Subject: Desktop screwdriving machine for our dealer range

Hello,

We supply assembly equipment to small electronics factories. They ask for a desktop gantry screwdriving machine with two work tables, so that one operator can reload one side while the other side runs. We expect to sell 300 a year and need a works cost of at most €4,500.

The typical job is a plug-in power housing, 134 x 76 x 22 mm. Its plug and pins stand 51 mm above the screwed face, and its four screws lie on a 54 x 114 mm rectangle. Each table should hold two housings. Other customers will load up to 8 kg per table. The screws are stainless M3 x 8 pan heads, 5.6 mm across, seated at up to 0.5 N m. We need one screw every 3.5 seconds, and a return to each taught point within 0.1 mm.

It must take the presenter that we stock: 123 mm wide, 196 deep and 141 high. It offers one screw at a time, 22 mm behind its front and 68 mm above its base.

With hoses, and with the head anywhere in its travel, the machine must stay within 1,000 mm width, 750 mm depth and 720 mm height. Two people and a lift table install it, so keep it under 80 kg. It runs in a dry workshop on 230 V, 400 W, with 0.6 MPa air through an 8 mm tube.

Operators drop screws, and these must not reach the drives. The emergency stop must follow ISO 13850, the wiring EN 60204-1, and the head must not sink when power goes.

We know you are a small automation shop. Please plan for no more than €30,000 of tooling and two fitters on assembly.

Regards,
Purchasing, assembly equipment

# The design

**Loading one side while the other runs**

Two housings side by side need about 176 x 134 mm, so I make each table 210 x 154. The presenter has to sit where the head passes on every trip, which puts it between the tables. With 16.5 mm free on each side of its 123 mm, the tables' centres lie 310 mm apart. The bit must then reach 155 + 77 = 232 mm either side of the middle. I give X ±250.

Something must also move fore and aft. If the bridge did it, the drive would push the beam, columns and head, about 22 kg by my estimate. At 5 m/s² that is 110 N. A loaded table is about 10.8 kg and needs 54 N. So the bridge stands still and each table has its own Y axis. A 330 mm stroke covers the whole table and also brings its rear edge 24 mm ahead of the driver's bracket for loading.

The pins end 73 mm above the nest's floor, at 265 mm over the bench. A Z stroke of 100 mm takes the nozzle from 193 to 293, which clears them by 28, or by 20 with a screw's 8 mm shank hanging below it.

**A frame from sawn lengths**

A welded steel frame would be heavy and would need machining as one large piece. A beam cut from solid would start as a 17 kg billet. At 300 a year extrusion dies pay, so the long pieces are 6063 profiles with their ends, seats and openings machined. One die serves both columns and one serves the X and Z covers. That makes nine dies in all. Most shorter structural pieces are milled from 6061 plate. Enclosure panels are laser-cut sheet, which needs no press tools.

The driver presses with up to about 45 N (an estimate), 197 mm in front of the beam's rail seats. A plain plate 104 x 8 mm has a torsion constant of 104·8³/3 = 17,700 mm⁴. Over 680 mm it would twist 0.0033 rad and push the bit, 236 mm below, 0.8 mm off its hole. The beam is therefore a closed box behind an 8 mm seat plate, roughly a hundred times stiffer in twist except at its openings.

The columns are 34 x 100 mm and hollow. At X's peak of 209 N each takes half, and as legs of a portal they bend about 0.02 mm. Each Y bed is a channel with an 8 mm floor and 12 mm walls. With 153 N at mid-span it sags 0.06 mm, where the floor alone would sag 1.0 mm.

Dowels place the beam on the columns and the columns on the side rails, so X is square to Y without shimming.

**One belt drive, four times**

Each screw costs two X moves of up to 212 mm, and I allow 0.5 s for the return to the presenter. At 600 mm/s and 10 m/s² the move takes 0.41 s. A screw of 10 mm lead would turn at 3,600 rpm, where a stepper has little torque left. A 20-tooth pulley of 3 mm pitch moves the belt 60 mm a turn, so the motor runs at 600 rpm without a reducer. The belt is also much cheaper than a ball screw, and the cost limit settles it.

| Axis | Needed | Running force | Peak |
|---|---|---|---|
| Y | 10.8 kg at 5 m/s² plus 10 N drag: 64 N | 84 N | 126 N |
| X | 8.5 kg at 10 m/s² plus 20 N drag and chain: 105 N | 140 N | 209 N |
| Z | 32 N weight plus 16 N to accelerate: 48 N | 84 N | 126 N |

Y and Z take 1.2 N m closed-loop steppers. X would overrun that motor, so it gets 2 N m. X and Y run on size 15 rails with four blocks each, and Z on size 12.

Neither belt strand may go slack at peak pull, so X is set to 210 N a strand. That puts 420 N on the pulley, too much for a stepper's overhung shaft. I order the shaft 40 mm long and let it run into a bearing above the pulley, in a milled support. The belt lies 27.5 mm along a span of about 40.5, so this bearing takes two thirds.

At the other end a toothed idler stands on a steel slider with a jack screw. Idler, slider, support and clamp are identical on all four axes. That gives 1,200 of each a year, and the made ones need only one set of jigs.

The strokes fix the lengths. X is 500 of travel, 150 of carriage and two 15 mm buffers, which is the 680 between the columns.

Dropped screws decide how a carriage reaches its load. A slot in the top of the cover would let them fall in. Instead the cover is closed on top, and two 8 mm cheek bars pass round its sides to the table, the Z module or the driver's plate.

**Holding and driving a 5.6 mm head**

A magnetised bit won't hold stainless screws. Shop air is there, so an ejector draws a vacuum through the nozzle round the bit. At 0.8 bar the 5.8 mm mouth can pull up to 0.08 · 26.4 = 2.1 N, far more than the screw weighs. An acetal bush round the bit seals the top with a long, narrow gap. A vacuum switch tells whether a screw is there.

The driver is a bought 200 W servo. At 3,000 rpm that is 0.64 N m directly, so it needs no gearbox. The thread won't advance exactly as Z feeds, so the driver floats 12 mm against a spring, on a rail on the Z slide. The nozzle floats a further 14 mm: it lands first and retreats, and the bit carries on into the screw. An inductive switch watches the driver's float.

**Stop, wiring and access**

The stop button's two contacts hold a safety relay, which feeds two contactors in series. They cut the 48 V behind its supply's capacitors, and the torque controller's mains. The relay also feeds the Z motor's brake, so a stop sets it. At 1.5 N m the brake holds 157 N at the belt against a 32 N slide.

The head's lines climb the hollow left column and cross in a drag chain of 48 mm radius, eight diameters of the thickest cable. An earth wire runs with them to the driver's shelf, so no guide has to carry a fault current.

The fitters build each Y module on the bench and join both between the bulkheads. Side rails, console, wired floor pan and rear panel follow, then left column, finished beam and right column. Head, decks, covers, tables and presenter come last. For service a Y cover slides out, then the decks slide out backwards and bare the electrics. The floor pan comes off for a Y motor. For an X belt the whole Z module must come off its dowels.

**Against the brief**

- Width: met without guards, about 900 mm of 1,000, from the torque controller to the loom with the head fully left.
- Depth: met without guards, about 676 mm of 750, from stop button to air hose.
- Height: met without guards, 638 mm of 720 to the top of the Z module. The loom arches higher as the slide rises: it peaks at about 624 at mid-stroke, and would reach 674 if all of it rose the remaining 50 mm.
- Mass: to be weighed; I estimate 70 kg without guards.
- Two housings and 8 kg per table: room met; the forces above include the 8 kg.
- Presenter: it fits, but at pick-up the head's back plate clears its tower by only 5 mm. The controller must therefore let Z go no lower than pick-up height while the head is within 95 mm of the middle. The job's nearest screws lie at 98. The tables begin at 78, so over the inner 17 mm of each, other jobs lose the stroke below that height.
- Seating torque: met, 0.64 N m continuous against 0.5.
- 3.5 s a screw: to be tested. My moves add up to 3.1 s, which leaves 0.4 s for gripping the screw and for the final tightening.
- 0.1 mm return: to be tested. Frame bending leaves room for it, but belt stretch and friction, with the brush strips' drag, are not yet measured.
- 230 V, 400 W: the voltage is met; the power is to be measured. Supplies, presenter adapter and driver are rated for 640 W together, so it relies on the axes not peaking at once. If it passes 400 W, the motion card must stagger their moves or slow them.
- Air: 0.6 MPa met, by the filter-regulator's rating. The regulator's inlet is a coupling plug, so a matching coupling for the 8 mm tube comes in the box.
- Dropped screws: partly missed. The covers catch what falls, but a 12 mm slot stays open above the deck for the carriage, and a screw swept along the deck can get in. Before release, brush strips along the covers' skirts must close that slot, and their drag has to stay within the 20 N that Y has to spare.
- Stop and wiring standards: to be tested, once the stop circuit's performance level has been calculated.
- Head must not sink: the brake holds it without power; the drop before the brake closes is to be tested. The brake acts through the belt, so a broken Z belt would still drop the slide. Before anyone works under it, the slide is raised 40 mm above mid-stroke and locked by an M4 screw, which goes through the Z module's side wall into the carriage and is otherwise kept in the front of the Z plate. When the machine runs, the guards below must keep hands out.
- Works cost and tooling: not costed. Both need quotes, to set against €4,500 and €30,000 before release. Belts, steppers, the shared drive and shared dies serve them.
- Two fitters: the bench-built modules serve this; assembly time is to be tested.

The machine has no guard of its own. Before release it must get fixed guards and, before each table, an interlocked door that opens only with a shutter closed between table and head, because the head still calls at the presenter beside it. An open door must stop its own table alone, which takes further contactors, as the present pair stops all four axes. Layout and cost have to be worked out: the shutter shares the 24 mm behind the table with the vacuum tube, and the brief's limits leave only 74 mm of depth and about 10 kg. The model still lacks all of these, as well as the brush strips. Each installation still needs a risk assessment.

design.py (build123d, millimetres) builds the pieces and their assembly, and ends with product, the parts list, where each made piece names the folder of its shop programs. Its other words: bodies: what moves as one, the first standing still; joins: how the copies of a body hold; joints: a tree, each at 0 in the pose drawn; stops: copies that meet at the end of a range; couples: gears, screws, belts and cables; springs: their two ends; cables: drawn only; order: each copy with the way it comes from, and how far; show: about six seconds of the product at work; slings: cloth or cord fast to two bodies; carries: the load of its use; yearly: how many are made in a year; spec: the ratings, loads, sizes and flows of such a product; drives: what moves each axis; tools: tool points with their payload; tolerances: datums, sizes and fits that matter, by piece. Part 1 of 5:

FILE: design.py
"""Desktop gantry screwdriving robot: two Y tables, an X carriage on a fixed bridge, a Z slide with a servo driver and a vacuum nozzle."""

import math
from collections import defaultdict, namedtuple
from contextlib import contextmanager
from itertools import product as combinations

from build123d import *


# ---------------------------------------------------------------- Threads and fasteners
PITCH = {2.5: 0.45, 3: 0.5, 4: 0.7, 5: 0.8, 6: 1, 8: 1.25}
CORE = {3: 2.5, 4: 3.3, 5: 4.2, 6: 5, 8: 6.8}
CLEAR = {3: 3.4, 4: 4.5, 5: 5.5, 6: 6.6, 8: 9}
CBORE = {3: 6.5, 4: 8, 5: 10, 6: 11}
CAP_HEAD = {3: (5.5, 2.5), 4: (7, 3), 5: (8.5, 4), 6: (10, 5), 8: (13, 6)}  # ISO 4762: head, key
BUTTON_HEAD = {2.5: (4.7, 1.5, 1.5), 3: (5.7, 1.65, 2), 4: (7.6, 2.2, 2.5), 5: (9.5, 2.75, 3)}  # ISO 7380: head, height, key
SUNK_HEAD = 2.24  # ISO 10642: head over thread
DOWEL_D, DOWEL_PRESS, DOWEL_SLIP = 4, 3.98, 4.03  # ISO 2338 m6 pin, and the two reamers for it
FRAME_DOWEL_D, FRAME_PRESS, FRAME_SLIP = 6, 5.98, 6.03  # the same for the frame's joints
DOWEL_L, DOWEL_IN, HEAD_DOWEL_IN = 16, 10, 8  # a locating pin's length, and how deep it is pressed in the frame and in the floats' plates
SOCKET_D, SOCKET_L, PLUG_D, PLUG_GRIP, PLUG_TAIL = 12, 8, 15, 6, 22  # M12 x 1 circular connector, IEC 61076-2
LEAD_IN, RELIEF = 0.4, 2
EDGE_BREAK = 0.25  # cut edges that a hand meets are chamfered by this or tumbled before the coat, and are drawn square
LEG_R = 0.5  # on the free legs of the extruded beam and its covers
PRESS_FIT = 0.03  # what a turned spigot has over its reamed seat
# Set screws, the stop post, rods, buffers, the frame's bolts and every screw that rides on an axis go in with medium threadlocker; only the slide's locking screw goes in dry.
# The frame's joint faces and the decks' countersinks are masked in the coating: they seat metal on metal, and carry the earth.

# ---------------------------------------------------------------- Base (heights are above the bench)
HALF_W = 340
SEAM_Y, REAR_Y = -278, 238
BASE_L, BASE_Y = REAR_Y - SEAM_Y, (REAR_Y + SEAM_Y) / 2
DECK_Z, DECK_T = 140, 6
FLOOR_Z, PANEL_T = 19, 2
FRAME_Z, FRAME_TOP = FLOOR_Z + PANEL_T, DECK_Z - DECK_T
SIDE_W, SIDE_TOP_W, SIDE_WALL, SIDE_WEB = 36, 30, 7, 14
SIDE_BOLTS_Z, SIDE_DOWEL_Z = (50, 112), 66
SLOT_X, SLOT_W, SLOT_ROOM, SLOT_LIP, SLOT_DEPTH = 15, 8, 14, 3, 8  # T-slot 8
SLOT_SCREW_Y, SLOT_COVER_L, SLOT_COVER_T, SLOT_COVER_BARB = 220, 492, 0.8, 0.4
INNER_W = HALF_W - SIDE_W
BULK_T, BULK_Z = 15, 33
BULK_WINDOWS = ((-282, -96, 48, 100), (-80, 80, 48, 112), (96, 282, 48, 100))  # x, x, z, z
CONSOLE_BOLTS = [(x, 124) for x in (-255, -40, 40, 255)]
REAR_SCREWS = [(x, 122) for x in (-270, -60, 60, 270)] + [(x, 80) for x in (-292, 292)]
FOOT_X, FOOT_YS, FOOT_D = 322, (-235, 185), 32
PAN_SCREW_YS = (-180, -20, 130)
PAN_W, PAN_FRONT_Y, PAN_BEND_R = HALF_W - PANEL_T, -330, 2
PAN_VENTS, PAN_VENT_Y, VENT_L, VENT_W, VENT_PITCH = 13, -290, 26, 4, 10
HARNESS_WINDOW, WINDOW_R = (168, 220, 63, 99), 8  # y, y, z, z through side rail and column
OUTLET_Y, OUTLET_Z, OUTLET_HOLE, OUTLET_W, OUTLET_T, OUTLET_D = 72, 81, 43.5, 50, 4, 34  # CEE 7/3 flange socket
OUTLET_SCREWS, OUTLET_WELL, MAINS_PLUG_D = list(combinations((-19, 19), (-19, 19))), 17, 37
OUTLET_EARTH = (12, 0)  # the terminal of its earth clips, on its back
DECK_PLAY = 0.3  # round a deck, which slides out backwards

CONSOLE_FLAT, CONSOLE_NOSE, NOSE_TOP_Z, NOSE_Z = 22, 67, 99, 77
CONSOLE_WALL, CONSOLE_R, CONSOLE_LIP, CONSOLE_FLANGE, FLANGE_Z = 3, 4, 20, 6, 112
KEY_HOLE = 7  # with a console end off, a key reaches each Y belt's jack screw through it
CONSOLE_PORTS, CONSOLE_SLITS, PORT_BOSS = ((-20, 133), (-61, 83)), (-90, 45), 9
SLOPE_Y, SLOPE_Z = -(CONSOLE_FLAT + CONSOLE_NOSE) / 2, (DECK_Z + NOSE_TOP_Z) / 2
SLOPE = Vector(0, NOSE_TOP_Z - DECK_Z, CONSOLE_NOSE - CONSOLE_FLAT).normalized()
BUTTON_PITCH, STOP_X = 52, 222
BUTTON_XS = (-155, STOP_X - 2 * BUTTON_PITCH, STOP_X - BUTTON_PITCH, STOP_X + BUTTON_PITCH)  # start left, pause, start right, home
BUTTON_HOLE, STOP_HOLE = 19.5, 22.5  # for 19 and 22 mm panel parts
FASCIA_Z, RESET_X, BUZZER_X, ROCKER_X, SOCKET_X = 44, 89, 166, 237, -257
ROCKER_HOLE = (28, 22)  # KCD4 rocker
SOCKET_HOLE, SOCKET_PITCH, SOCKET_FRONT, SOCKET_REAR = (20, 11.4), 25, (17.4, 8.4), (19.3, 10.7)  # D-sub DE-9, IEC 60807

# ---------------------------------------------------------------- The drive that all four linear axes share
# In an axis' own frame x runs along the stroke, y across it, and z up from the rails' seat.
Guide = namedtuple("Guide", "width height pitch screw bore depth block_w block_l block_h block_gap holes tap_depth")
SIZE_15 = Guide(15, 15, 60, 4, 7.5, 5.3, 34, 61.4, 28, 4.3, (26, 26), 5)  # HGR15 rail, HGH15CA block
SIZE_12 = Guide(12, 8, 25, 3, 6, 4.5, 27, 34.7, 13, 3, (15, 20), 3.5)  # MGN12 rail, MGN12C block
BLOCK_SCREW_L = 8
Linear = namedtuple("Linear", "start end motor guide rail_l rail_holes gauge block_pitch carriage_l cheek_y stroke")
BED_T, SHOULDER = 8, 3
CARRIAGE_Z, CARRIAGE_T, CARRIAGE_W = 28, 9, 100
CARRIAGE_TOP, END_Z = CARRIAGE_Z + CARRIAGE_T, CARRIAGE_Z + CARRIAGE_T / 2
CHEEK_L, CHEEK_T, CHEEK_H, CHEEK_SCREWS, CHEEK_DOWEL = 100, 8, 21, (-40, 0, 40), 14
CHEEK_TOP = CARRIAGE_TOP + CHEEK_H
Y_AXIS = Linear(BULK_T - BASE_L / 2, BASE_L / 2 - BULK_T, 210, SIZE_15, 470, 8, 31, 63, 126, 68, 330)
X_AXIS = Linear(-HALF_W, HALF_W, 300, SIZE_15, 660, 11, 31, 80, 150, 46, 500)
Z_AXIS = Linear(-123, 170, 130, SIZE_12, 230, 9, 28, 76, 116, 46, 100)
MOTOR_W, MOTOR_HOLES, MOTOR_PILOT, MOTOR_FLANGE, SHAFT_D, SHAFT_L, SHAFT_FLAT = 57, 47.14, 38.1, 5, 8, 40, 3.5  # NEMA 23
MOTOR_L, X_MOTOR_L, PILOT_BORE, SHAFT_FLAT_Z = 76, 96, 38.2, (5, 16)
MOTOR_LEAD, X_MOTOR_LEAD, MOTOR_SOCKET = 40, 80, 10  # the socket's depth behind the flange (on X it stays outside the beam), and its offset
BRAKE_D, BRAKE_L = 44, 26  # the Z motor's rear cap, over brake and encoder
PULLEY_TEETH, BELT_PITCH, PULLEY_R, FLANGE_R = 20, 3, 9.2, 11.5  # HTD 3M
# The jack screw sets each strand to its motor's peak pull, 210 N on X and 130 N on Y and Z, so that neither strand goes slack.
# A bearing over the pulley takes two thirds of that load off the motor.
SUPPORT_W, SUPPORT_LEG, SUPPORT_H, SUPPORT_ARM = 24, (12.5, 31), 32, 7.5
SUPPORT_SCREWS, SUPPORT_SINK, SUPPORT_ROOM = [(25, y) for y in (-6.5, 6.5)], 4.5, 6  # the room is left to the carriage at the stroke's end
END_BEARING_D, END_BEARING_W, END_BEARING_RING, SUPPORT_SEAT, SUPPORT_BORE = 19, 6, 11.5, 18.98, 17  # 698 bearing in an N7 seat
SUPPORT_BAND = [-0.008, 0.013]  # the limits of 19 N7, from the seat as bored
BELT_Z, BELT_W, BELT_T = 7, 15, 1.2
WHEEL_Z, WHEEL_H, WHEEL_LIP, PULLEY_SCREW_Z = 5.5, 18.5, 1, 2.5
IDLER_GAP = 35
BEARING_D, BEARING_BORE, BEARING_W, BEARING_RING, WHEEL_SEAT, WHEEL_BORE, SPACER_BORE = 13, 6, 5, 8.2, 12.99, 11.5, 6.1  # 686 bearing in an N7 seat
SLIDER_X, SLIDER_TAIL, SLIDER_W, SLIDER_T, SLIDER_H = (-28, 10), -13, 26, 5, 10
SLIDER_SCREWS, SLIDER_TRAVEL, SLIDER_SLOT, JACK_Z, JACK_SINK = [(-20.5, y) for y in (-7.5, 7.5)], 4, 4.8, 5, 9
AXLE_SEAT, AXLE_FLANGE, AXLE_COLLAR, AXLE_L, AXLE_THREAD = 10, 12, 1, 17, 7.5
CLAMP_L, CLAMP_T, CLAMP_Z, CLAMP_PLATE_T = 44, 8, 1, 3
CLAMP_SCREWS, CLAMP_BOLTS, CLAMP_GROOVES, CLAMP_GROOVE_D = list(combinations((-15, 15), (4, 25))), (-7, 7), 14, 2
CLAMP_Y = PULLEY_R - CLAMP_T / 2
BUFFER_D, BUFFER_L, BUFFER_STUD, BUFFER_THREAD = 12, 15, 6, 8  # 340 N/mm: a loaded table that coasts in with 2 J sinks 3.5
BUFFER_Y = 28  # at the motor's end the buffer stands beside the shaft support
SENSOR_Y, SENSOR_HOLES, SENSOR_FOOT, SENSOR_H, SENSOR_SLOT, SENSOR_WAY, SENSOR_WAY_D = 19, (-9.5, 9.5), 2.5, 15.5, 9, (6, 17), 5.5
FLAG_T, FLAG_DIP, FLAG_W, FLAG_HOLES = 1, 4, 23, (9, 18)  # the flag trips 2 before the buffer, and has 5 more while that gives
HOME_NOTCH, HOME_NOTCH_Y = 13, 7  # room for the switch in the X and Y carriages
FLAG_L = BUFFER_L + HOME_NOTCH - SENSOR_H + FLAG_DIP

# ---------------------------------------------------------------- Y modules, tables and nests
Y_X, Y_POSE = 155, (-134, -84)
Y_HALF, Y_ROOM = 62, 50
Y_SEAT_Z = DECK_Z + 2 - CARRIAGE_Z
Y_WALL_Y, Y_END_BOLTS, Y_DOWEL_Y, DECK_SCREWS = (Y_HALF + Y_ROOM) / 2, (-1, 13), 44, (-205, 0, 205)
STRIP_TOP, STRIP_H, STRIP_WALL, STRIP_PORT = 168, 16, 2.5, (57, 163)
STRIP_END_T, STRIP_SCREW = 3, (44, 146.5)
TABLE_L, TABLE_W, TABLE_T = 210, 154, 6
TABLE_SLOT_L = 6  # one dowel places the table, and the other only squares it, in a slot along the line between them
NEST_H, NEST_FLOOR, NOTCH_W, NOTCH_FLOOR = 30, 14, 42, 12
NEST_STRAIGHT, NEST_FLARE = 6, 10  # the pockets' walls flare above the straight part, so that tilted work doesn't wedge
NEST_SCREWS, NEST_DOWELS = list(combinations((-65, 65), (-45, 45))), ((-65, 0), (65, 0))
NEST_SLOT_L, NEST_CLEAR = 6, 4.8  # the nest grows more than its table, so its second dowel stands in a slot and its screws in coarse holes
WORK_L, WORK_W, WORK_R, WORK_H, WORK_PITCH, WORK_PLAY = 134, 76, 16, 22, 100, 0.2
WORK_PLUG, WORK_SCREWS = 32, list(combinations((-27, 27), (-57, 57)))

# ---------------------------------------------------------------- Bridge
COLUMN_Y, COLUMN_W, COLUMN_D, COLUMN_TOP = 135, 34, 100, 500
COLUMN_IN, COLUMN_OUT, COLUMN_END = 6, 5, 10  # walls
COLUMN_GROOVES, GROOVE_W, GROOVE_DEPTH = (15, 85), 4, 2
COLUMN_BOLT_YS, ACCESS_D = (158, 212), 14
COLUMN_CAP_SCREWS = [(COLUMN_W / 2, y) for y in (COLUMN_END / 2, COLUMN_D - COLUMN_END / 2)]
BEAM_Z, BEAM_HALF, BEAM_WALL, BEAM_LIP, X_SEAT_Y = 450, 52, 3, 27, 173
BEAM_BACK = X_SEAT_Y - COLUMN_Y - COLUMN_D
BEAM_PORTS, BEAM_BOSS, BEAM_DOWELS = list(combinations((-39, 39), (-15, -44))), 13, [(y, -5.5) for y in (-43, 43)]
BEAM_WINDOW, BEAM_EXIT, BEAM_EXIT_R, BEAM_EXIT_DEPTH = 62, (-324, -293, -57, -26), 6, 20  # motor window and cable slot
RISER_WINDOW = (194, 222, 422, 478)  # y, y, z, z from the left column into the beam
BEAM_INLET, BEAM_INLET_D = (215, -MOTOR_SOCKET), 18  # the X motor's lead and its plug pass here
BEAM_EARTH = (-333, -19)  # x and z on the beam's top, in the axis' frame
HOOD_W, HOOD_H, HOOD_L, HOOD_FOOT, HOOD_T, HOOD_SCREW = 66, 46, 70, 15, 1.5, (25, 43)
COVER_W, COVER_H, COVER_WALL, COVER_R, COVER_PLAY, COVER_SCREWS = 82, 14, 2.5, 6, 0.3, (-16, 16)
COVER_Z = CARRIAGE_TOP + 1
X_COVER_L, X_COVER_SCREW, END_BLOCK_L = 728, 360, 18
CHAIN_Y, CHAIN_W, CHAIN_H, CHAIN_R, CHAIN_WALL, CHAIN_SIDE, CHAIN_PITCH, CHAIN_GAP = 211, 48, 20, 48, 2.5, 4, 20, 3
CHAIN_Z, CHAIN_START, CHAIN_BEND, CHAIN_END = BEAM_Z + BEAM_HALF, -266, 232, 96
CHAIN_LUG, CHAIN_SCREWS, DIVIDERS, DIVIDER_T = 14, (-9, 9), (-6.1, 6.1), 1.2
# Each line's place across the chain and its diameter: a tenth is free round a cable, a fifth round the tube, and the bend is 8 diameters at least
LANES = {"vacuum": (-17.5, 4), "earth": (-13.7, 2.5), "float": (-10.9, 2.5), "z home": (-8.1, 2.5), "encoder": (-2.7, 5), "z encoder": (2.8, 5), "power": (10, 6), "z motor": (16.6, 6)}
GRIP_L, GRIP_FOOT, GRIP_H, GRIP_GAP = 10, 8, 18, 2  # the cable clamp before each end of the chain
CONTROL_W, CONTROL_D, CONTROL_H, CONTROL_Y, CONTROL_Z = 68, 150, 164, 106, 337
CONTROL_SCREWS = list(combinations((22, 58), (20, 130)))
CONTROL_SOCKETS = (24, 48, 72, 96)
SHELF_T, BAR_W, BAR_H, BAR_L, BAR_BOLTS, BAR_SCREWS = 6, 12, 20, 124, (55, 105), (12, 72, 116)

# ---------------------------------------------------------------- Z module and head
HEAD_X, Z_MID, Z_SEAT_Y = 7, 460, X_SEAT_Y - CHEEK_TOP - BED_T
Z_HALF, Z_WALL, Z_RIB, Z_GROOVES = 54, 3, 14, (11, 27)
Z_RIB_H = CARRIAGE_Z - SIZE_12.block_h
Z_CAP_T, Z_CAP_RELIEF, Z_CAP_SCREWS = 8, 7, list(combinations((-Z_AXIS.gauge, Z_AXIS.gauge), (-2, 9)))
HOUSING_D, HOUSING_H, HOUSING_WALL, HOUSING_BOSS, HOUSING_GROOVES = 82, 84, 4, 8, (18, 40, 62)
HOUSING_PORTS = list(combinations((5 - Z_HALF, Z_HALF - 5), (5, HOUSING_D - 5)))
PLUG_HOLE, BRAKE_HOLE, SWITCH_HOLE, SWITCH_LEAD = 24, 46, 7, (24, 77)  # the switch's lead: depth, height
BRACKET_Y, BRACKET_W, BRACKET_L, BRACKET_H, BRACKET_SCREWS = 203, 66, 50, 38, ((21, -14), (21, -30))
LOOM_D, LEADS_D, CLIP_T, CLIP_W, CLIP_FOOT, CLIP_X, SPACER_L = 13, 5, 1, 10, 7, -40, 20  # P-clips for the loom and for the slide's two thin leads
LOOM_PLUG_X, LOOM_PLUG_D, LOOM_PLUG_L = -48, 18, 44
STOP_POST_L = Z_AXIS.end - Z_AXIS.carriage_l / 2 - Z_AXIS.stroke / 2 - BUFFER_L
Z_FLAG_L = BUFFER_L + STOP_POST_L - SENSOR_H + FLAG_DIP
POST_THREAD = 7
PLATE_T = 10
Z_PLATE_Y = Z_SEAT_Y - CHEEK_TOP
Z_PLATE_SPARES = list(combinations((-36, 36), (-46, -36, 36, 46)))
LOCK_X, LOCK_LIFT = -20, 40  # for work under the slide, a screw through the Z body's wall into the carriage's edge locks it this far above mid-stroke
BACK_SCREWS, BACK_DOWELS = list(combinations((-36, 36), (-17, 4, 25))), ((-24, 4), (24, 4))
BACK_W, BACK_TOP, BACK_WAIST, BACK_NECK, BACK_BOTTOM = 84, 33, -25, 56, -141  # heights from Z_MID
FLOAT_Y = Z_PLATE_Y - 2 * PLATE_T
FLOAT_RAIL_L, FLOAT_RAIL_Z, FLOAT_RAIL_HOLES = 160, -59, 6
# The float switch faces a steel pin in the driver shelf's back edge across 0.5. It switches at 2 of float, and early over a screw that stands proud
FLOAT_SENSOR, FLOAT_SENSOR_L, FLOAT_SENSOR_PITCH, TARGET_L, TARGET_PROUD = (-22, -68.5), 18, 0.5, 8, 0.5
LUG_W, LUG_H, LUG_D, LUG_Z, LUG_SCREWS = 60, 10, 21, 26, (-10, 10)
SLIDE_Y, SLIDE_T = FLOAT_Y - SIZE_12.block_h, 8
BIT_Y = -24
DRIVER_Z, DRIVER_W, DRIVER_H, DRIVER_HOLES = 391, 60, 114, 49.5  # 60 mm servo flange, M5 on a 70 circle
NOSE_D, NOSE_L, CHUCK_D, CHUCK_L = 26, 48, 12, 14
DRIVER_SHELF_W, DRIVER_SHELF_Y, SHELF_NOTCH = 64, (-32, 52), (29, 39)  # from the bit
UPRIGHT_W, UPRIGHT_H, UPRIGHT_BLOCKS, UPRIGHT_SCREWS, UPRIGHT_DOWELS = 56, 78, (19, 56), (-17, 17), (-24, 24)
LEDGE_W, LEDGE_H = 3, 2  # upright and nozzle slide are pushed against the same side of their blocks
DRIVER_FLOAT = Z_MID + LUG_Z - LUG_H / 2 - DRIVER_Z - UPRIGHT_H
DRIVER_EARTH = (-26, 0)  # from the bit
DRIVER_ROD, NOZZLE_ROD, ROD_D, ROD_THREAD = (22, 46.5), (10, 24), 5, 8  # from the bit
PAD_D, PAD_T, WASHER_T = 12, 3, 1.6  # each float lands on a pad, under a washer that the nut clamps on the rod's shoulder
FOOT_Z, SLIDE_H, SLIDE_W, SLIDE_WAIST, SLIDE_NECK, SLIDE_BLOCK = 291, 76, 44, 42, 32, 59
SLIDE_LUG, FOOT_FRONT, FOOT_HEEL = (4, 37, 8, 14), 14, 2  # lug: from x, height, thickness, reach
FOOT_SCREWS, FOOT_DOWELS = (-5, 5), (-12, 12)
NOZZLE_FLOAT = DRIVER_Z - PLATE_T - FOOT_Z - SLIDE_H
DRIVER_ROD_L = Z_MID + LUG_Z + LUG_H / 2 + PAD_T - DRIVER_Z
NOZZLE_ROD_L = DRIVER_Z - PLATE_T - FOOT_Z - SLIDE_LUG[1] + PAD_T
DRIVER_SPRING, NOZZLE_SPRING = (8, 1, DRIVER_ROD_L - PAD_T - LUG_H), (7, 0.6, NOZZLE_ROD_L - PAD_T - SLIDE_LUG[2])  # outside, wire, fitted length
VACUUM_Z, VACUUM_AF, VACUUM_H, STEM_D, STEM_L, PORT_Z, TIP_SCREW_Z = 257, 14, 22, 12, 21, 15, 4.5
BUSH_D, BUSH_L, AIR_BORE = 7, 12, 6
TIP_SEAT, TIP_STEM, TIP_L, TIP_D, TIP_TAPER, TIP_BORE, TIP_FLAT_W, TIP_MOUTH = 7, 9, 14, 8, 4, 4.7, 4, (5.8, 2.5)  # the mouth takes an M3 pan head
BIT_D, BIT_HEX, BIT_SHANK, BIT_TIP_Z, BIT_TOP_Z, GUIDE_BORE = 4, 6.35, 25, 247, 350, 4.1  # ISO 1173 E 6.3 shank
FILTER_ENDS = ((-99, -10, 488), (-60, -22, 447))

# ---------------------------------------------------------------- Presenter
FEED_Y, FEED_W, FEED_L, FEED_H, FEED_STEP = -46, 123, 196, 141, (84, 68)
FEED_PLATE_T, FEED_SCREWS, FEED_EARS = 6, list(combinations((-45, 45), (25, 170))), list(combinations((-69, 69), (66, 180)))
HOPPER = (104, 104, 168, 62)  # width, from, to, floor
LID_R, FEED_SEAM, FEED_SEAM_IN = 5, 0.6, 2.5
FEED_BOLTS, FEED_BOLT_SINK = [(x, 22) for x in (-26, 0, 26)], 4  # x, z in the front
FEED_FRONT_SCREWS, FEED_DECK_SCREWS = list(combinations((-10, 10), (40, 59))), list(combinations((-24, 24), (26, 42)))

# ---------------------------------------------------------------- Electrics and air on the floor pan and the rear panel
MOTOR_SUPPLY, MOTOR_SUPPLY_HOLES = (200, -140), list(combinations((-25, 25), (-75, 75)))
LOGIC_SUPPLY, LOGIC_SUPPLY_HOLES = (200, 50), [(0, -27.5), (0, 27.5)]
TRAY, TRAY_T = ((129, 273), (-255, 108)), 2
TRAY_SCREWS, TRAY_RESTS = [(225, -16), (267, -200), (267, 80)], [(135, -200), (135, 80)]  # the screws lie under the right deck, clear of the Y bed
DRIVES, DRIVE_HOLES = [(-225, y) for y in (-205, -110, -15, 80)], [(-56, 0), (56, 0)]
RELAYS, RELAY_SIZE, RELAY_HOLES = [(65, -182), (65, -98)], (45, 58, 57), [(0, -35), (0, 35)]
SAFETY, SAFETY_SIZE, SAFETY_HOLES = (20, -140), (23, 100, 91), [(0, -56), (0, 56)]
CARD, CARD_SIZE, CARD_HOLES = (-50, -160), (100, 160), list(combinations((-45, 45), (-75, 75)))
BOARD, BOARD_SIZE, BOARD_HOLES, BOARD_T = (-30, 5), (140, 100), list(combinations((-65, 65), (-45, 45))), 1.6
BOARD_PLUGS = {**{name: (x, 42) for name, x in zip(("home y1", "home x", "home z", "float", "vacuum", "ready", "home y2"), range(-48, 49, 16))},
               **{name: (x, -42) for name, x in zip(("valve", "fan", "card power", "stop", "relay", "supply"), range(-50, 51, 20))}, "card": (-61, 0)}
FAN_PINS, VALVE_PINS = 2.5, 3  # the pitches of a JST XH and a Molex Micro-Fit plug: neither goes in the other's socket
STANDOFF_L, STANDOFF_D = 10, 4.2
VALVE, EJECTOR, AIR_HOLES = (-20, 150), (-70, 100), [(-14, 0), (14, 0)]
VACUUM_SWITCH, VACUUM_SWITCH_HOLE, VACUUM_SWITCH_D = (203, 74), 31, 24
EARTH, HEAD_EARTH, TAG_T = (275, 150), (-215, 145), 1
RAIL_EARTH, PANEL_EARTH, SHELF_EARTH = (150, 82), (155, 74), (40, 130)  # y, z; x, z; x, y
FAN, FAN_W, FAN_HOLES = (0, 80), 60, list(combinations((-25, 25), (-25, 25)))
INLET, INLET_HOLE, INLET_HOLES = (250, 74), (47, 28), [(0, -18), (0, 18)]
GLAND, GLAND_HOLE, GLAND_FLANGE = (-110, 74), 16.2, 3.5  # for the air tube; the sockets take the same hole
REAR_SOCKETS = {"encoder": (-58, 64), "ready": (-58, 94), "power": (58, 64), "signal": (58, 94), "mains": (110, 74)}
REGULATOR, REGULATOR_HOLES = (-240, 70), [(-26, -14), (26, -14)]

UP, DOWN, LEFT, RIGHT, FRONT, BACK = (0, 0, 1), (0, 0, -1), (-1, 0, 0), (1, 0, 0), (0, -1, 0), (0, 1, 0)
BOTH = (-1, 1)
ABOVE, BELOW = (Align.CENTER, Align.CENTER, Align.MIN), (Align.CENTER, Align.CENTER, Align.MAX)


# ================================================================ Features
def grid(xs, ys, zs):
    return list(combinations(*(v if isinstance(v, (tuple, list)) else (v,) for v in (xs, ys, zs))))


def level(points, z, shift=(0, 0)):
    return [(x + shift[0], y + shift[1], z) for x, y in points]


def upright(points, y, shift=(0, 0)):
    return [(x + shift[0], y, z + shift[1]) for x, z in points]


def pair(size):
    return (-size, size)


def row(count, pitch):
    return [(k - (count - 1) / 2) * pitch for k in range(count)]


def facing(way, points):
    return [Location(Plane(tuple(p), z_dir=way)) for p in points]


def drill(way, points, d, depth):
    """Holes whose mouths lie at the points and look along way."""
    with Locations(*facing(way, points)):
        Cylinder(d / 2, depth, align=BELOW, mode=Mode.SUBTRACT)


def tap(way, points, m, depth):
    """Blind threads; the core drill runs three pitches further."""
    drill(way, points, m, depth)
    drill(way, points, CORE[m], depth + 3 * PITCH[m])


def seat(way, points, d, depth):
    """Reamed or bored holes with a lead-in."""
    drill(way, points, d, depth)
    with Locations(*facing(way, points)):
        Cone(d / 2, d / 2 + LEAD_IN, LEAD_IN, align=BELOW, mode=Mode.SUBTRACT)


def counterbore(way, points, m, depth, through):
    drill(way, points, CLEAR[m], through)
    drill(way, points, CBORE[m], depth)


def countersink(way, points, m, through):
    drill(way, points, CLEAR[m], through)
    with Locations(*facing(way, points)):
        Cone(m / 2, SUNK_HEAD * m / 2, (SUNK_HEAD - 1) * m / 2, align=BELOW, mode=Mode.SUBTRACT)


def boss(way, points, d, height):
    with Locations(*facing(way, points)):
        Cylinder(d / 2, height, align=ABOVE)


def block(xs, ys, zs, mode=Mode.ADD):
    with Locations((sum(xs) / 2, sum(ys) / 2, sum(zs) / 2)):
        Box(abs(xs[1] - xs[0]), abs(ys[1] - ys[0]), abs(zs[1] - zs[0]), mode=mode)


def panel(xs, ys, radius=0, mode=Mode.ADD):
    """A rectangle of a sketch, given by its limits."""
    with Locations((sum(xs) / 2, sum(ys) / 2)):
        size = abs(xs[1] - xs[0]), abs(ys[1] - ys[0])
        RectangleRounded(*size, radius, mode=mode) if radius else Rectangle(*size, mode=mode)


def discs(points, d, mode=Mode.SUBTRACT):
    with Locations(*points):
        Circle(d / 2, mode=mode)


def port(point, m, toward):
    """An extruded screw port at the core size, open over 60 degrees toward that angle."""
    with Locations(Location(point, toward)):
        Circle(CORE[m] / 2, mode=Mode.SUBTRACT)
        Rectangle(2 * m, CORE[m] / 2, align=(Align.MIN, Align.CENTER), mode=Mode.SUBTRACT)


def outline(points, mode=Mode.ADD):
    turning = sum(a[0] * b[1] - a[1] * b[0] for a, b in zip(points, [*points[1:], points[0]]))
    Polygon(*(points if turning > 0 else points[::-1]), align=None, mode=mode)


def corners(sketch, points):
    return [v for v in sketch.vertices() if any(math.dist((v.X, v.Y), p) < 0.01 for p in points)]


def half_section(points):
    """The (radius, height) outline of a turned piece."""
    with BuildSketch(Plane.XZ) as half:
        outline(points)
    return half.sketch


def hexagon(across_flats, z=0):
    with BuildSketch(Plane.XY.offset(z)) as section:
        RegularPolygon(across_flats / 2, 6, major_radius=False)
    return section.sketch


def bent_section(plane, path, t, radius):
    """Sheet of thickness t to the left of a path of square corners, with bends of that inside radius."""
    ways = [(Vector(*b) - Vector(*a)).normalized() for a, b in zip(path, path[1:])]
    lefts = [Vector(-w.Y, w.X) * t for w in ways]
    shifts = [lefts[0], *(a + b for a, b in zip(lefts, lefts[1:])), lefts[-1]]
    other = [(p[0] + s.X, p[1] + s.Y) for p, s in zip(path, shifts)]
    bends = [(q, p) if a.cross(b).Z > 0 else (p, q) for p, q, a, b in zip(path[1:], other[1:], ways, ways[1:])]
    with BuildSketch(plane) as section:
        outline([*path, *other[::-1]])
        fillet(corners(section, [inside for inside, _ in bends]), radius)
        fillet(corners(section, [outside for _, outside in bends]), radius + t)
    return section.sketch


# ================================================================ Hole patterns of an axis
def rail_holes(axis, z):
    return grid(row(axis.rail_holes, axis.guide.pitch), pair(axis.gauge), z)


def block_holes(guide, centres, z):
    return [(x + dx, y + dy, z) for x, y in centres for dx in pair(guide.holes[0] / 2) for dy in pair(guide.holes[1] / 2)]


def block_centres(axis):
    return list(combinations(pair(axis.block_pitch / 2), pair(axis.gauge)))


def block_sink(guide, plate):
    """The counterbore that leaves one diameter of screw in the block."""
    return plate - BLOCK_SCREW_L + guide.screw


def motor_holes(axis, z):
    return level(combinations(pair(MOTOR_HOLES / 2), repeat=2), z, (axis.motor, 0))


def slider_holes(axis, z):
    return level(SLIDER_SCREWS, z, (axis.start + IDLER_GAP, 0))


def cheek_holes(axis, z):
    return grid(CHEEK_SCREWS, pair(axis.cheek_y), z)


def cheek_dowels(axis, z):
    return grid(CHEEK_DOWEL, pair(axis.cheek_y), z)


def home_side(axis):
    """X and Y home at the idler's end, Z at the top."""
    return 1 if axis is Z_AXIS else -1


def flag_seat(axis):
    return home_side(axis) * (axis.carriage_l / 2 - HOME_NOTCH * (axis is not Z_AXIS))


def flag_holes(axis):
    return [(flag_seat(axis), -home_side(axis) * (SENSOR_Y + y), END_Z) for y in FLAG_HOLES]


def support_holes(axis, z):
    return level(SUPPORT_SCREWS, z, (axis.motor, 0))


def sensor_way(axis):
    side = home_side(axis)
    return ((axis.end if side > 0 else axis.start) - side * SENSOR_WAY[0], -side * SENSOR_WAY[1])


def drive_features(axis):
    """The bed's holes for the motor's pilot, the shaft support, the idler's slider and the home switch's lead."""
    drill(UP, [(axis.motor, 0, 0)], PILOT_BORE, BED_T)
    drill(UP, slider_holes(axis, 0) + support_holes(axis, 0), 4, BED_T)
    drill(UP, level([sensor_way(axis)], 0), SENSOR_WAY_D, BED_T)


# ================================================================ Base
def side_rail_section():
    with BuildSketch(Plane.XZ) as section:
        panel((-SIDE_W, 0), (FRAME_Z, FRAME_TOP))
        panel((-SIDE_TOP_W, 0), (FRAME_TOP, DECK_Z))
        panel((-SLOT_X - SLOT_W / 2, -SLOT_X + SLOT_W / 2), (DECK_Z - SLOT_LIP, DECK_Z), mode=Mode.SUBTRACT)
        panel((-SLOT_X - SLOT_ROOM / 2, -SLOT_X + SLOT_ROOM / 2), (DECK_Z - SLOT_DEPTH, DECK_Z - SLOT_LIP), 1, Mode.SUBTRACT)
        low, high = SIDE_BOLTS_Z
        for zs in ((FRAME_Z + 12, low - SIDE_WEB / 2), (low + SIDE_WEB / 2, high - SIDE_WEB / 2), (high + SIDE_WEB / 2, DECK_Z - SLOT_DEPTH - SIDE_WALL)):
            panel((SIDE_WALL - SIDE_W, -SIDE_WALL), zs, 2, Mode.SUBTRACT)
    return section.sketch


def column_dowels(x, y):
    """Between the column's bolts, in a frame whose origin lies at that y."""
    return grid(x, sum(COLUMN_BOLT_YS) / 2 - y, SIDE_BOLTS_Z)


def side_rail(hand):
    """The right rail's section and holes; the left one is its mirror image, with the harness window in place of the outlet."""
    with BuildPart() as rail:
        extrude(side_rail_section(), BASE_L / 2, both=True)
        counterbore(RIGHT, grid(0, pair((BASE_L - BULK_T) / 2), SIDE_BOLTS_Z), 6, 7, SIDE_W)
        tap(RIGHT, grid(0, [y - BASE_Y for y in COLUMN_BOLT_YS], SIDE_BOLTS_Z), 8, 17)
        drill(DOWN, grid(FOOT_X - HALF_W, [y - BASE_Y for y in FOOT_YS], FRAME_Z), 8, 12)
        drill(DOWN, grid(FOOT_X - HALF_W, [y - BASE_Y for y in PAN_SCREW_YS], FRAME_Z), 4, 12)
        drill(UP, [(-SLOT_X, SLOT_SCREW_Y - BASE_Y, DECK_Z - SLOT_DEPTH)], 5, SIDE_WALL)
        seat(RIGHT, column_dowels(0, BASE_Y), FRAME_PRESS, SIDE_W)
        seat(LEFT, [(-SIDE_W, (BASE_L - BULK_T) / 2, SIDE_DOWEL_Z)], FRAME_SLIP, SIDE_WALL)
        drill(LEFT, [(-SIDE_W, RAIL_EARTH[0] - BASE_Y, RAIL_EARTH[1])], 4, SIDE_WALL)
        if hand < 0:
            with BuildSketch(Plane.YZ):
                panel([y - BASE_Y for y in HARNESS_WINDOW[:2]], HARNESS_WINDOW[2:], WINDOW_R)
            extrude(amount=-SIDE_W, mode=Mode.SUBTRACT)
            mirror(about=Plane.YZ, mode=Mode.REPLACE)
        else:
            drill(RIGHT, [(0, OUTLET_Y - BASE_Y, OUTLET_Z)], OUTLET_HOLE, SIDE_W)
            drill(RIGHT, [(0, OUTLET_Y - BASE_Y + y, OUTLET_Z + z) for y, z in OUTLET_SCREWS], 4, SIDE_WALL)
    return rail.part


def make_left_rail():
    return side_rail(-1)


def make_right_rail():
    return side_rail(1)


def bed_bolts(y):
    return grid([x + dx for x in pair(Y_X) for dx in pair(Y_WALL_Y)], y, [Y_SEAT_Z + z for z in Y_END_BOLTS])


def bed_dowels(y):
    return grid([x + dx for x in pair(Y_X) for dx in pair(Y_DOWEL_Y)], y, Y_SEAT_Z - BED_T / 2)


def bulkhead(front):
    """A cross wall of the base, with an ear that closes each Y module. The inner face is at y = 0"""
    with BuildPart() as wall:
        with BuildSketch(Plane.XZ):
            panel(pair(INNER_W), (BULK_Z, FRAME_TOP))
            for x in pair(Y_X):
                panel((x - Y_ROOM + 0.5, x + Y_ROOM - 0.5), (FRAME_TOP, STRIP_TOP - STRIP_WALL))
            for window in BULK_WINDOWS:
                panel(window[:2], window[2:], 8, Mode.SUBTRACT)
        extrude(amount=BULK_T)
        counterbore(FRONT, bed_bolts(-BULK_T), 6, 7, BULK_T)
        tap(FRONT, grid([x + dx for x in pair(Y_X) for dx in pair(STRIP_SCREW[0])], -BULK_T, STRIP_SCREW[1]), 4, 9)
        seat(BACK, bed_dowels(0), DOWEL_SLIP, BULK_T)
        tap(BACK, grid([x + (0 if front else BUFFER_Y) for x in pair(Y_X)], 0, Y_SEAT_Z + END_Z), 4, BUFFER_THREAD)
        for way in (LEFT, RIGHT):
            tap(way, grid(way[0] * INNER_W, -BULK_T / 2, SIDE_BOLTS_Z), 6, 13)
        if front:
            counterbore(FRONT, grid(pair(Y_X), -BULK_T, Y_SEAT_Z + JACK_Z), 4, JACK_SINK, BULK_T)
            drill(FRONT, upright(CONSOLE_BOLTS, -BULK_T), CLEAR[5], BULK_T)
            tap(BACK, grid([x - SENSOR_Y + dx for x in pair(Y_X) for dx in SENSOR_HOLES], 0, Y_SEAT_Z + END_Z), 3, 7)
        else:
            tap(FRONT, upright(REAR_SCREWS, -BULK_T), 4, 9)
            for way in (LEFT, RIGHT):
                seat(way, [(way[0] * INNER_W, -BULK_T / 2, SIDE_DOWEL_Z)], FRAME_PRESS, DOWEL_IN)
    return wall.part


def make_front_bulkhead():
    return bulkhead(True)


def make_rear_bulkhead():
    return bulkhead(False)


def console_shape():
    return [(0, DECK_Z), (-CONSOLE_FLAT, DECK_Z), (-CONSOLE_NOSE, NOSE_TOP_Z), (-CONSOLE_NOSE, NOSE_Z), (0, NOSE_Z)]


def console_section():
    with BuildSketch(Plane.YZ) as section:
        outline(console_shape())
        fillet(corners(section, console_shape()[1:4]), CONSOLE_R)
        offset(amount=-CONSOLE_WALL, mode=Mode.SUBTRACT)
        panel((CONSOLE_LIP - CONSOLE_NOSE, 0), (NOSE_Z, NOSE_Z + CONSOLE_WALL + 1), mode=Mode.SUBTRACT)
        panel((-CONSOLE_FLANGE, 0), (NOSE_Z, FLANGE_Z), mode=Mode.SUBTRACT)
        panel((-CONSOLE_FLANGE, 0), (FLANGE_Z, DECK_Z))
        discs(CONSOLE_PORTS, PORT_BOSS, Mode.ADD)
        for point, toward in zip(CONSOLE_PORTS, CONSOLE_SLITS):
            port(point, 4, toward)
    return section.sketch


def make_console():
    with BuildPart() as console:
        extrude(console_section(), PAN_W, both=True)
        drill(SLOPE, grid(BUTTON_XS, SLOPE_Y, SLOPE_Z), BUTTON_HOLE, CONSOLE_WALL + 1)
        drill(SLOPE, [(STOP_X, SLOPE_Y, SLOPE_Z)], STOP_HOLE, CONSOLE_WALL + 1)
        drill(BACK, upright(CONSOLE_BOLTS, 0), 5, CONSOLE_FLANGE)
        drill(BACK, grid(pair(Y_X), 0, Y_SEAT_Z + JACK_Z), KEY_HOLE, CONSOLE_FLANGE)
        for way in (LEFT, RIGHT):
            drill(way, [(way[0] * PAN_W, y, z) for y, z in CONSOLE_PORTS], 4, 10)
    return console.part


def make_console_end():
    with BuildPart() as plate:
        with BuildSketch() as shape:
            outline([*console_shape()[:4], (PAN_FRONT_Y - SEAM_Y, NOSE_Z), (PAN_FRONT_Y - SEAM_Y, FLOOR_Z), (0, FLOOR_Z)])
            fillet(corners(shape, [*console_shape()[1:4], (PAN_FRONT_Y - SEAM_Y, FLOOR_Z)]), CONSOLE_R)
            discs(CONSOLE_PORTS, CLEAR[4])
        extrude(amount=PANEL_T)
    return plate.part


PAN_PATH = [(PAN_FRONT_Y, NOSE_Z - FLOOR_Z), (PAN_FRONT_Y, 0), (REAR_Y, 0)]


def spread(places, holes, z):
    return [p for place in places for p in level(holes, z, place)]


def relay_holes(z):
    return spread(RELAYS, RELAY_HOLES, z) + level(SAFETY_HOLES, z, SAFETY)


def pan_studs(z):
    """Where the self-clinching studs stand, by thread."""
    return {4: spread(DRIVES, DRIVE_HOLES, z) + level([EARTH, HEAD_EARTH], z), 3: relay_holes(z) + spread((VALVE, EJECTOR), AIR_HOLES, z)}


def pan_standoffs(z):
    return level(CARD_HOLES, z, CARD) + level(BOARD_HOLES, z, BOARD) + level(TRAY_SCREWS + TRAY_RESTS, z)


def make_floor_pan():
    with BuildPart() as pan:
        extrude(bent_section(Plane.YZ, PAN_PATH, PANEL_T, PAN_BEND_R), PAN_W, both=True)
        drill(UP, grid(pair(FOOT_X), FOOT_YS, PANEL_T), CLEAR[8], PANEL_T)
        drill(UP, grid(pair(FOOT_X), PAN_SCREW_YS, PANEL_T), CLEAR[4], PANEL_T)
        for m, points in pan_studs(PANEL_T).items():
            drill(UP, points, m, PANEL_T)
        drill(UP, pan_standoffs(PANEL_T), STANDOFF_D, PANEL_T)
        with BuildSketch():
            with Locations(*[(x + dx, PAN_VENT_Y) for x in pair(Y_X) for dx in row(PAN_VENTS, VENT_PITCH)]):
                SlotOverall(VENT_L, VENT_W, rotation=90)
        extrude(amount=PANEL_T, mode=Mode.SUBTRACT)
        z = FASCIA_Z - FLOOR_Z
        with BuildSketch(Plane.XZ.offset(-PAN_FRONT_Y)):
            discs([(RESET_X, z), (BUZZER_X, z)], BUTTON_HOLE, Mode.ADD)
            with Locations((ROCKER_X, z)):
                Rectangle(*ROCKER_HOLE)
            with Locations((SOCKET_X, z)):
                RectangleRounded(*SOCKET_HOLE, 2)
            discs([(SOCKET_X + dx, z) for dx in pair(SOCKET_PITCH / 2)], 3.2, Mode.ADD)
        extrude(amount=-PANEL_T, mode=Mode.SUBTRACT)
    return pan.part


def make_supply_tray():
    """Both supplies are screwed to it from below; it slides to the right and tilts out through the deck"""
    with BuildPart() as tray:
        with BuildSketch():
            panel(*TRAY, 4)
        extrude(amount=TRAY_T)
        drill(UP, level(MOTOR_SUPPLY_HOLES, TRAY_T, MOTOR_SUPPLY), CLEAR[4], TRAY_T)
        drill(UP, level(LOGIC_SUPPLY_HOLES, TRAY_T, LOGIC_SUPPLY) + level(TRAY_SCREWS, TRAY_T), CLEAR[3], TRAY_T)
    return tray.part


def make_rear_panel():
    """Between the side rails it ends under the decks, which slide out over it"""
    with BuildPart() as plate:
        with BuildSketch():
            panel(pair(HALF_W), (FLOOR_Z, DECK_Z), 2)
            discs(REAR_SCREWS, CLEAR[4])
            panel(pair(HALF_W - SIDE_TOP_W), (FRAME_TOP - DECK_PLAY, DECK_Z + DECK_T), 1, Mode.SUBTRACT)
            discs([GLAND, *REAR_SOCKETS.values()], GLAND_HOLE)
            with Locations(INLET):
                RectangleRounded(*INLET_HOLE, 2, mode=Mode.SUBTRACT)
            with Locations(VACUUM_SWITCH):
                Rectangle(VACUUM_SWITCH_HOLE, VACUUM_SWITCH_HOLE, mode=Mode.SUBTRACT)
            with Locations(FAN):
                for y in row(7, 7):
                    with Locations((0, y)):
                        SlotOverall(round(2 * math.sqrt(27**2 - y**2)), VENT_W, mode=Mode.SUBTRACT)
        extrude(amount=PANEL_T)
        drill(UP, level(FAN_HOLES, PANEL_T, FAN) + level(REGULATOR_HOLES, PANEL_T, REGULATOR) + level([PANEL_EARTH], PANEL_T), CLEAR[4], PANEL_T)
        drill(UP, level(INLET_HOLES, PANEL_T, INLET), CLEAR[3], PANEL_T)
    return plate.part


def make_side_deck():
    with BuildPart() as deck:
        with BuildSketch():
            panel((Y_ROOM, HALF_W - SIDE_TOP_W - Y_X - DECK_PLAY), pair(BASE_L / 2))
        extrude(amount=DECK_T)
        countersink(UP, grid(Y_WALL_Y, DECK_SCREWS, DECK_T), 4, DECK_T)
    return deck.part


def make_middle_deck():
    with BuildPart() as deck:
        with BuildSketch():
            Rectangle(2 * (Y_X - Y_ROOM), BASE_L)
        extrude(amount=DECK_T)
        countersink(UP, grid(pair(Y_X - Y_WALL_Y), DECK_SCREWS, DECK_T), 4, DECK_T)
        drill(UP, level(FEED_EARS, DECK_T, (0, FEED_Y - BASE_Y)), 4, DECK_T)
    return deck.part


def make_presenter_plate():
    """Its slots let the pick-up point be set under the bit's line."""
    with BuildPart() as plate:
        with BuildSketch():
            panel(pair(FEED_W / 2 - 2), (3, FEED_L - 3), 3)
            with Locations(*FEED_EARS):
                RectangleRounded(FEED_W / 6, 20, 4)
                SlotOverall(10, CLEAR[4], rotation=90, mode=Mode.SUBTRACT)
        extrude(amount=FEED_PLATE_T)
        countersink(DOWN, level(FEED_SCREWS, 0), 4, FEED_PLATE_T)
    return plate.part


# ================================================================ Pieces that the axes share
def shoulder(axis):
    """The ridge that the master rail is pushed against."""
    edge = axis.gauge + axis.guide.width / 2
    panel((edge, edge + SHOULDER), (0, SHOULDER))


def carriage(axis):
    with BuildPart() as plate:
        with BuildSketch(Plane.XY.offset(CARRIAGE_Z)) as shape:
            RectangleRounded(axis.carriage_l, CARRIAGE_W, 2)
            if axis is Y_AXIS:  # wings pass under the cover's skirts
                RectangleRounded(CHEEK_L, 2 * axis.cheek_y + CHEEK_T, 2)
                fillet(corners(shape, list(combinations(pair(CHEEK_L / 2), pair(CARRIAGE_W / 2)))), 6)
            if axis is not Z_AXIS:
                panel((-axis.carriage_l, flag_seat(axis)), (HOME_NOTCH_Y, CARRIAGE_W), 5.5, Mode.SUBTRACT)
                fillet(corners(shape, [(-axis.carriage_l / 2, HOME_NOTCH_Y)]), 1.5)
                panel((axis.motor - SUPPORT_W / 2 - SUPPORT_ROOM - axis.stroke / 2, axis.carriage_l), pair(SUPPORT_W / 2 + 1), 5.5, Mode.SUBTRACT)
        extrude(amount=CARRIAGE_T)
        counterbore(UP, block_holes(axis.guide, block_centres(axis), CARRIAGE_TOP), axis.guide.screw, block_sink(axis.guide, CARRIAGE_T), CARRIAGE_T)
        counterbore(UP, grid(CLAMP_BOLTS, CLAMP_Y, CARRIAGE_TOP), 4, 4, CARRIAGE_T)
        drill(UP, cheek_holes(axis, CARRIAGE_TOP), 4, CARRIAGE_T)
        seat(UP, cheek_dowels(axis, CARRIAGE_TOP), DOWEL_PRESS, CARRIAGE_T)
        tap((home_side(axis), 0, 0), flag_holes(axis), 3, 6)
        if axis is Z_AXIS:
            tap(FRONT, [(LOCK_X, -CARRIAGE_W / 2, END_Z)], 4, 9)
    return plate.part


def make_y_saddle():
    return carriage(Y_AXIS)


def make_x_carriage():
    return carriage(X_AXIS)


def make_z_carriage():
    return carriage(Z_AXIS)


def make_cheek():
    with BuildPart() as bar:
        with BuildSketch():
            Rectangle(CHEEK_L, CHEEK_T)
        extrude(amount=CHEEK_H)
        drill(UP, grid(CHEEK_SCREWS, 0, CHEEK_H), CLEAR[4], CHEEK_H)
        seat(DOWN, [(CHEEK_DOWEL, 0, 0)], DOWEL_SLIP, CHEEK_H)
    return bar.part


def make_belt_clamp():
    """The grooves on top take seven teeth of each end of the belt."""
    with BuildPart() as clamp:
        with BuildSketch():
            panel(pair(CLAMP_L / 2), (CLAMP_Z, CARRIAGE_Z))
        extrude(amount=CLAMP_T)
        drill(BACK, grid(row(CLAMP_GROOVES, BELT_PITCH), CARRIAGE_Z, CLAMP_T), CLAMP_GROOVE_D, CARRIAGE_Z)
        drill(UP, level(CLAMP_SCREWS, CLAMP_T), CLEAR[3], CLAMP_T)
        tap(BACK, grid(CLAMP_BOLTS, CARRIAGE_Z, CLAMP_T / 2), 4, 9)
    return clamp.part


def make_clamp_plate():
    with BuildPart() as plate:
        with BuildSketch():
            panel(pair(CLAMP_L / 2), (CLAMP_Z, CARRIAGE_Z - 0.2), 1)
        extrude(amount=CLAMP_PLATE_T)
        drill(UP, level(CLAMP_SCREWS, CLAMP_PLATE_T), 3, CLAMP_PLATE_T)
    return plate.part

def make_shaft_support():
    """Drawn on its back. The arm reaches over the pulley; the bearing centres it on the shaft before the leg is screwed to the bed."""
    with BuildPart() as support:
        with BuildSketch():
            panel((-SUPPORT_W / 2, SUPPORT_LEG[1]), pair(SUPPORT_W / 2), 2)
        extrude(amount=SUPPORT_H)
        block((-SUPPORT_W, SUPPORT_LEG[0]), pair(SUPPORT_W), (SUPPORT_ARM, SUPPORT_H), Mode.SUBTRACT)
        drill(UP, [(0, 0, SUPPORT_ARM)], SUPPORT_BORE, SUPPORT_ARM)
        seat(UP, [(0, 0, SUPPORT_ARM)], SUPPORT_SEAT, END_BEARING_W)
        counterbore(DOWN, level(SUPPORT_SCREWS, 0), 4, SUPPORT_SINK, SUPPORT_H)
    return support.part


def make_idler_slider():
    with BuildPart() as slider:
        with BuildSketch():
            panel(SLIDER_X, pair(SLIDER_W / 2))
        extrude(amount=SLIDER_H)
        block((SLIDER_TAIL, SLIDER_X[1]), pair(SLIDER_W / 2), (SLIDER_T, SLIDER_H), Mode.SUBTRACT)
        with BuildSketch():
            with Locations(*SLIDER_SCREWS):
                SlotCenterToCenter(SLIDER_TRAVEL, SLIDER_SLOT)
        extrude(amount=SLIDER_H, mode=Mode.SUBTRACT)
        seat(UP, [(0, 0, SLIDER_T)], AXLE_SEAT, SLIDER_T)
        tap(LEFT, [(SLIDER_X[0], 0, JACK_Z)], 4, 12.5)
    return slider.part


def make_idler_axle():
    spigot, journal, top = (AXLE_SEAT + PRESS_FIT) / 2, (BEARING_BORE - 0.01) / 2, AXLE_COLLAR + AXLE_L
    with BuildPart() as axle:
        revolve(half_section([(0, -SLIDER_T + 0.2), (spigot - 0.3, -SLIDER_T + 0.2), (spigot, -SLIDER_T + 0.8), (spigot, 0), (AXLE_FLANGE / 2, 0),
                              (AXLE_FLANGE / 2, AXLE_COLLAR / 2), (BEARING_RING / 2, AXLE_COLLAR / 2), (BEARING_RING / 2, AXLE_COLLAR),
                              (journal, AXLE_COLLAR), (journal, top - 0.4), (journal - 0.3, top - 0.1), (0, top - 0.1)]), Axis.Z)
        tap(UP, [(0, 0, top - 0.1)], 4, AXLE_THREAD)
    return axle.part


def tube(outside, inside, length):
    with BuildPart() as ring:
        with BuildSketch():
            Circle(outside / 2)
            Circle(inside / 2, mode=Mode.SUBTRACT)
        extrude(amount=length)
    return ring.part


def make_idler_spacer():
    return tube(BEARING_RING, SPACER_BORE, AXLE_L - 2 * BEARING_W)


def flag_path(length):
    return [(-FLAG_T / 2, length), (-FLAG_T / 2, 0), (FLAG_W, 0)]


def flag(length):
    with BuildPart() as vane:
        extrude(bent_section(Plane.YZ, flag_path(length), FLAG_T, FLAG_T), CARRIAGE_T / 2 - 0.5, both=True)
        drill(UP, grid(0, FLAG_HOLES, FLAG_T), CLEAR[3], FLAG_T)
    return vane.part


def make_home_flag():
    return flag(FLAG_L)


def make_z_flag():
    return flag(Z_FLAG_L)


# ================================================================ Y modules
def y_bed_section():
    with BuildSketch(Plane.YZ) as section:
        panel(pair(Y_HALF), (-BED_T, FRAME_TOP - Y_SEAT_Z), 1)
        panel(pair(Y_ROOM), (0, FRAME_TOP - Y_SEAT_Z + 5), 2, Mode.SUBTRACT)
        shoulder(Y_AXIS)
    return section.sketch


def make_y_bed():
    with BuildPart() as bed:
        extrude(y_bed_section(), Y_AXIS.end, both=True)
        drive_features(Y_AXIS)
        drill(UP, rail_holes(Y_AXIS, 0) + motor_holes(Y_AXIS, 0), 4, BED_T)
        tap(UP, grid(DECK_SCREWS, pair(Y_WALL_Y), FRAME_TOP - Y_SEAT_Z), 4, 8)
        for way in (LEFT, RIGHT):
            tap(way, grid(way[0] * Y_AXIS.end, pair(Y_WALL_Y), Y_END_BOLTS), 6, 14)
            seat(way, grid(way[0] * Y_AXIS.end, pair(Y_DOWEL_Y), -BED_T / 2), DOWEL_PRESS, DOWEL_IN)
    return bed.part


def y_cover_section():
    port_y, port_z = STRIP_PORT[0], STRIP_PORT[1] - STRIP_TOP
    with BuildSketch(Plane.YZ) as section:
        panel(pair(Y_HALF), (-STRIP_H, 0), 1)
        panel(pair(Y_HALF - STRIP_WALL), (-STRIP_H - 5, -STRIP_WALL), 1, Mode.SUBTRACT)
        discs([(y, port_z) for y in pair(port_y)], 7, Mode.ADD)
        for side in BOTH:
            panel((side * port_y, side * (Y_HALF - 1)), (port_z, -1))
        for y in pair(port_y):
            port((y, port_z), 3, -90)
    return section.sketch


def make_y_cover():
    with BuildPart() as cover:
        extrude(y_cover_section(), BASE_L / 2, both=True)
        for way in (LEFT, RIGHT):
            drill(way, grid(way[0] * BASE_L / 2, pair(STRIP_PORT[0]), STRIP_PORT[1] - STRIP_TOP), 3, 9)
    return cover.part


def make_y_end_plate():
    with BuildPart() as plate:
        with BuildSketch():
            panel(pair(Y_HALF), (DECK_PLAY, STRIP_TOP - DECK_Z), 1)
            discs([(x, STRIP_PORT[1] - DECK_Z) for x in pair(STRIP_PORT[0])], CLEAR[3])
            discs([(x, STRIP_SCREW[1] - DECK_Z) for x in pair(STRIP_SCREW[0])], CLEAR[4])
        extrude(amount=STRIP_END_T)
    return plate.part


def make_table():
    with BuildPart() as table:
        with BuildSketch():
            RectangleRounded(TABLE_L, TABLE_W, 3)
        extrude(amount=TABLE_T)
        countersink(UP, cheek_holes(Y_AXIS, TABLE_T), 4, TABLE_T)
        hole, slot = cheek_dowels(Y_AXIS, 0)
        seat(DOWN, [hole], DOWEL_SLIP, TABLE_T)
        with BuildSketch():
            with Locations(slot):
                SlotOverall(TABLE_SLOT_L, DOWEL_SLIP, rotation=90)
        extrude(amount=TABLE_T, mode=Mode.SUBTRACT)
        chamfer(table.edges(Select.LAST).group_by(Axis.Z)[0], LEAD_IN)
        seat(UP, level(NEST_DOWELS, TABLE_T), DOWEL_PRESS, TABLE_T)
        drill(UP, level(NEST_SCREWS, TABLE_T), 4, TABLE_T)
    return table.part


def nest_pockets():
    with BuildSketch(Plane.XY.offset(NEST_FLOOR)) as pockets:
        with GridLocations(WORK_PITCH, 0, 2, 1):
            RectangleRounded(WORK_W + 2 * WORK_PLAY, WORK_L + 2 * WORK_PLAY, WORK_R + WORK_PLAY)
    return pockets.sketch


def make_nest():
    with BuildPart() as nest:
        with BuildSketch():
            RectangleRounded(TABLE_L, TABLE_W, 3)
        extrude(amount=NEST_H)
        extrude(nest_pockets(), NEST_H, mode=Mode.SUBTRACT)
        extrude(Pos(0, 0, NEST_STRAIGHT) * nest_pockets(), NEST_H - NEST_FLOOR, taper=-NEST_FLARE, mode=Mode.SUBTRACT)
        block(pair(TABLE_L / 2), pair(NOTCH_W / 2), (NOTCH_FLOOR, NEST_H), Mode.SUBTRACT)
        drill(UP, level(NEST_SCREWS, NEST_FLOOR), NEST_CLEAR, NEST_FLOOR)
        drill(UP, level(NEST_SCREWS, NEST_FLOOR), CBORE[4], 7)
        hole, slot = level(NEST_DOWELS, 0)
        seat(DOWN, [hole], DOWEL_SLIP, NOTCH_FLOOR)
        with BuildSketch():
            with Locations(slot):
                SlotOverall(NEST_SLOT_L, DOWEL_SLIP)
        extrude(amount=NOTCH_FLOOR, mode=Mode.SUBTRACT)
        chamfer(nest.edges(Select.LAST).group_by(Axis.Z)[0], LEAD_IN)
    return nest.part


# ================================================================ Bridge
def column_section():
    with BuildSketch() as section:
        panel((0, COLUMN_W), (0, COLUMN_D), 1.5)
        panel((COLUMN_IN, COLUMN_W - COLUMN_OUT), (COLUMN_END, COLUMN_D - COLUMN_END), 1, Mode.SUBTRACT)
        with Locations(*[(0, y) for y in COLUMN_GROOVES]):
            RectangleRounded(2 * GROOVE_DEPTH, GROOVE_W, 0.5, mode=Mode.SUBTRACT)
    return section.sketch


def from_beam(x, points):
    """Points of the beam's section, in the column's frame."""
    return [(x, X_SEAT_Y - z - COLUMN_Y, BEAM_Z + y) for y, z in points]


def column_bolts(x):
    """To the side rail and to the beam."""
    return grid(x, [y - COLUMN_Y for y in COLUMN_BOLT_YS], SIDE_BOLTS_Z) + from_beam(x, BEAM_PORTS)


def column_jack(x):
    return from_beam(x, [(0, JACK_Z)])
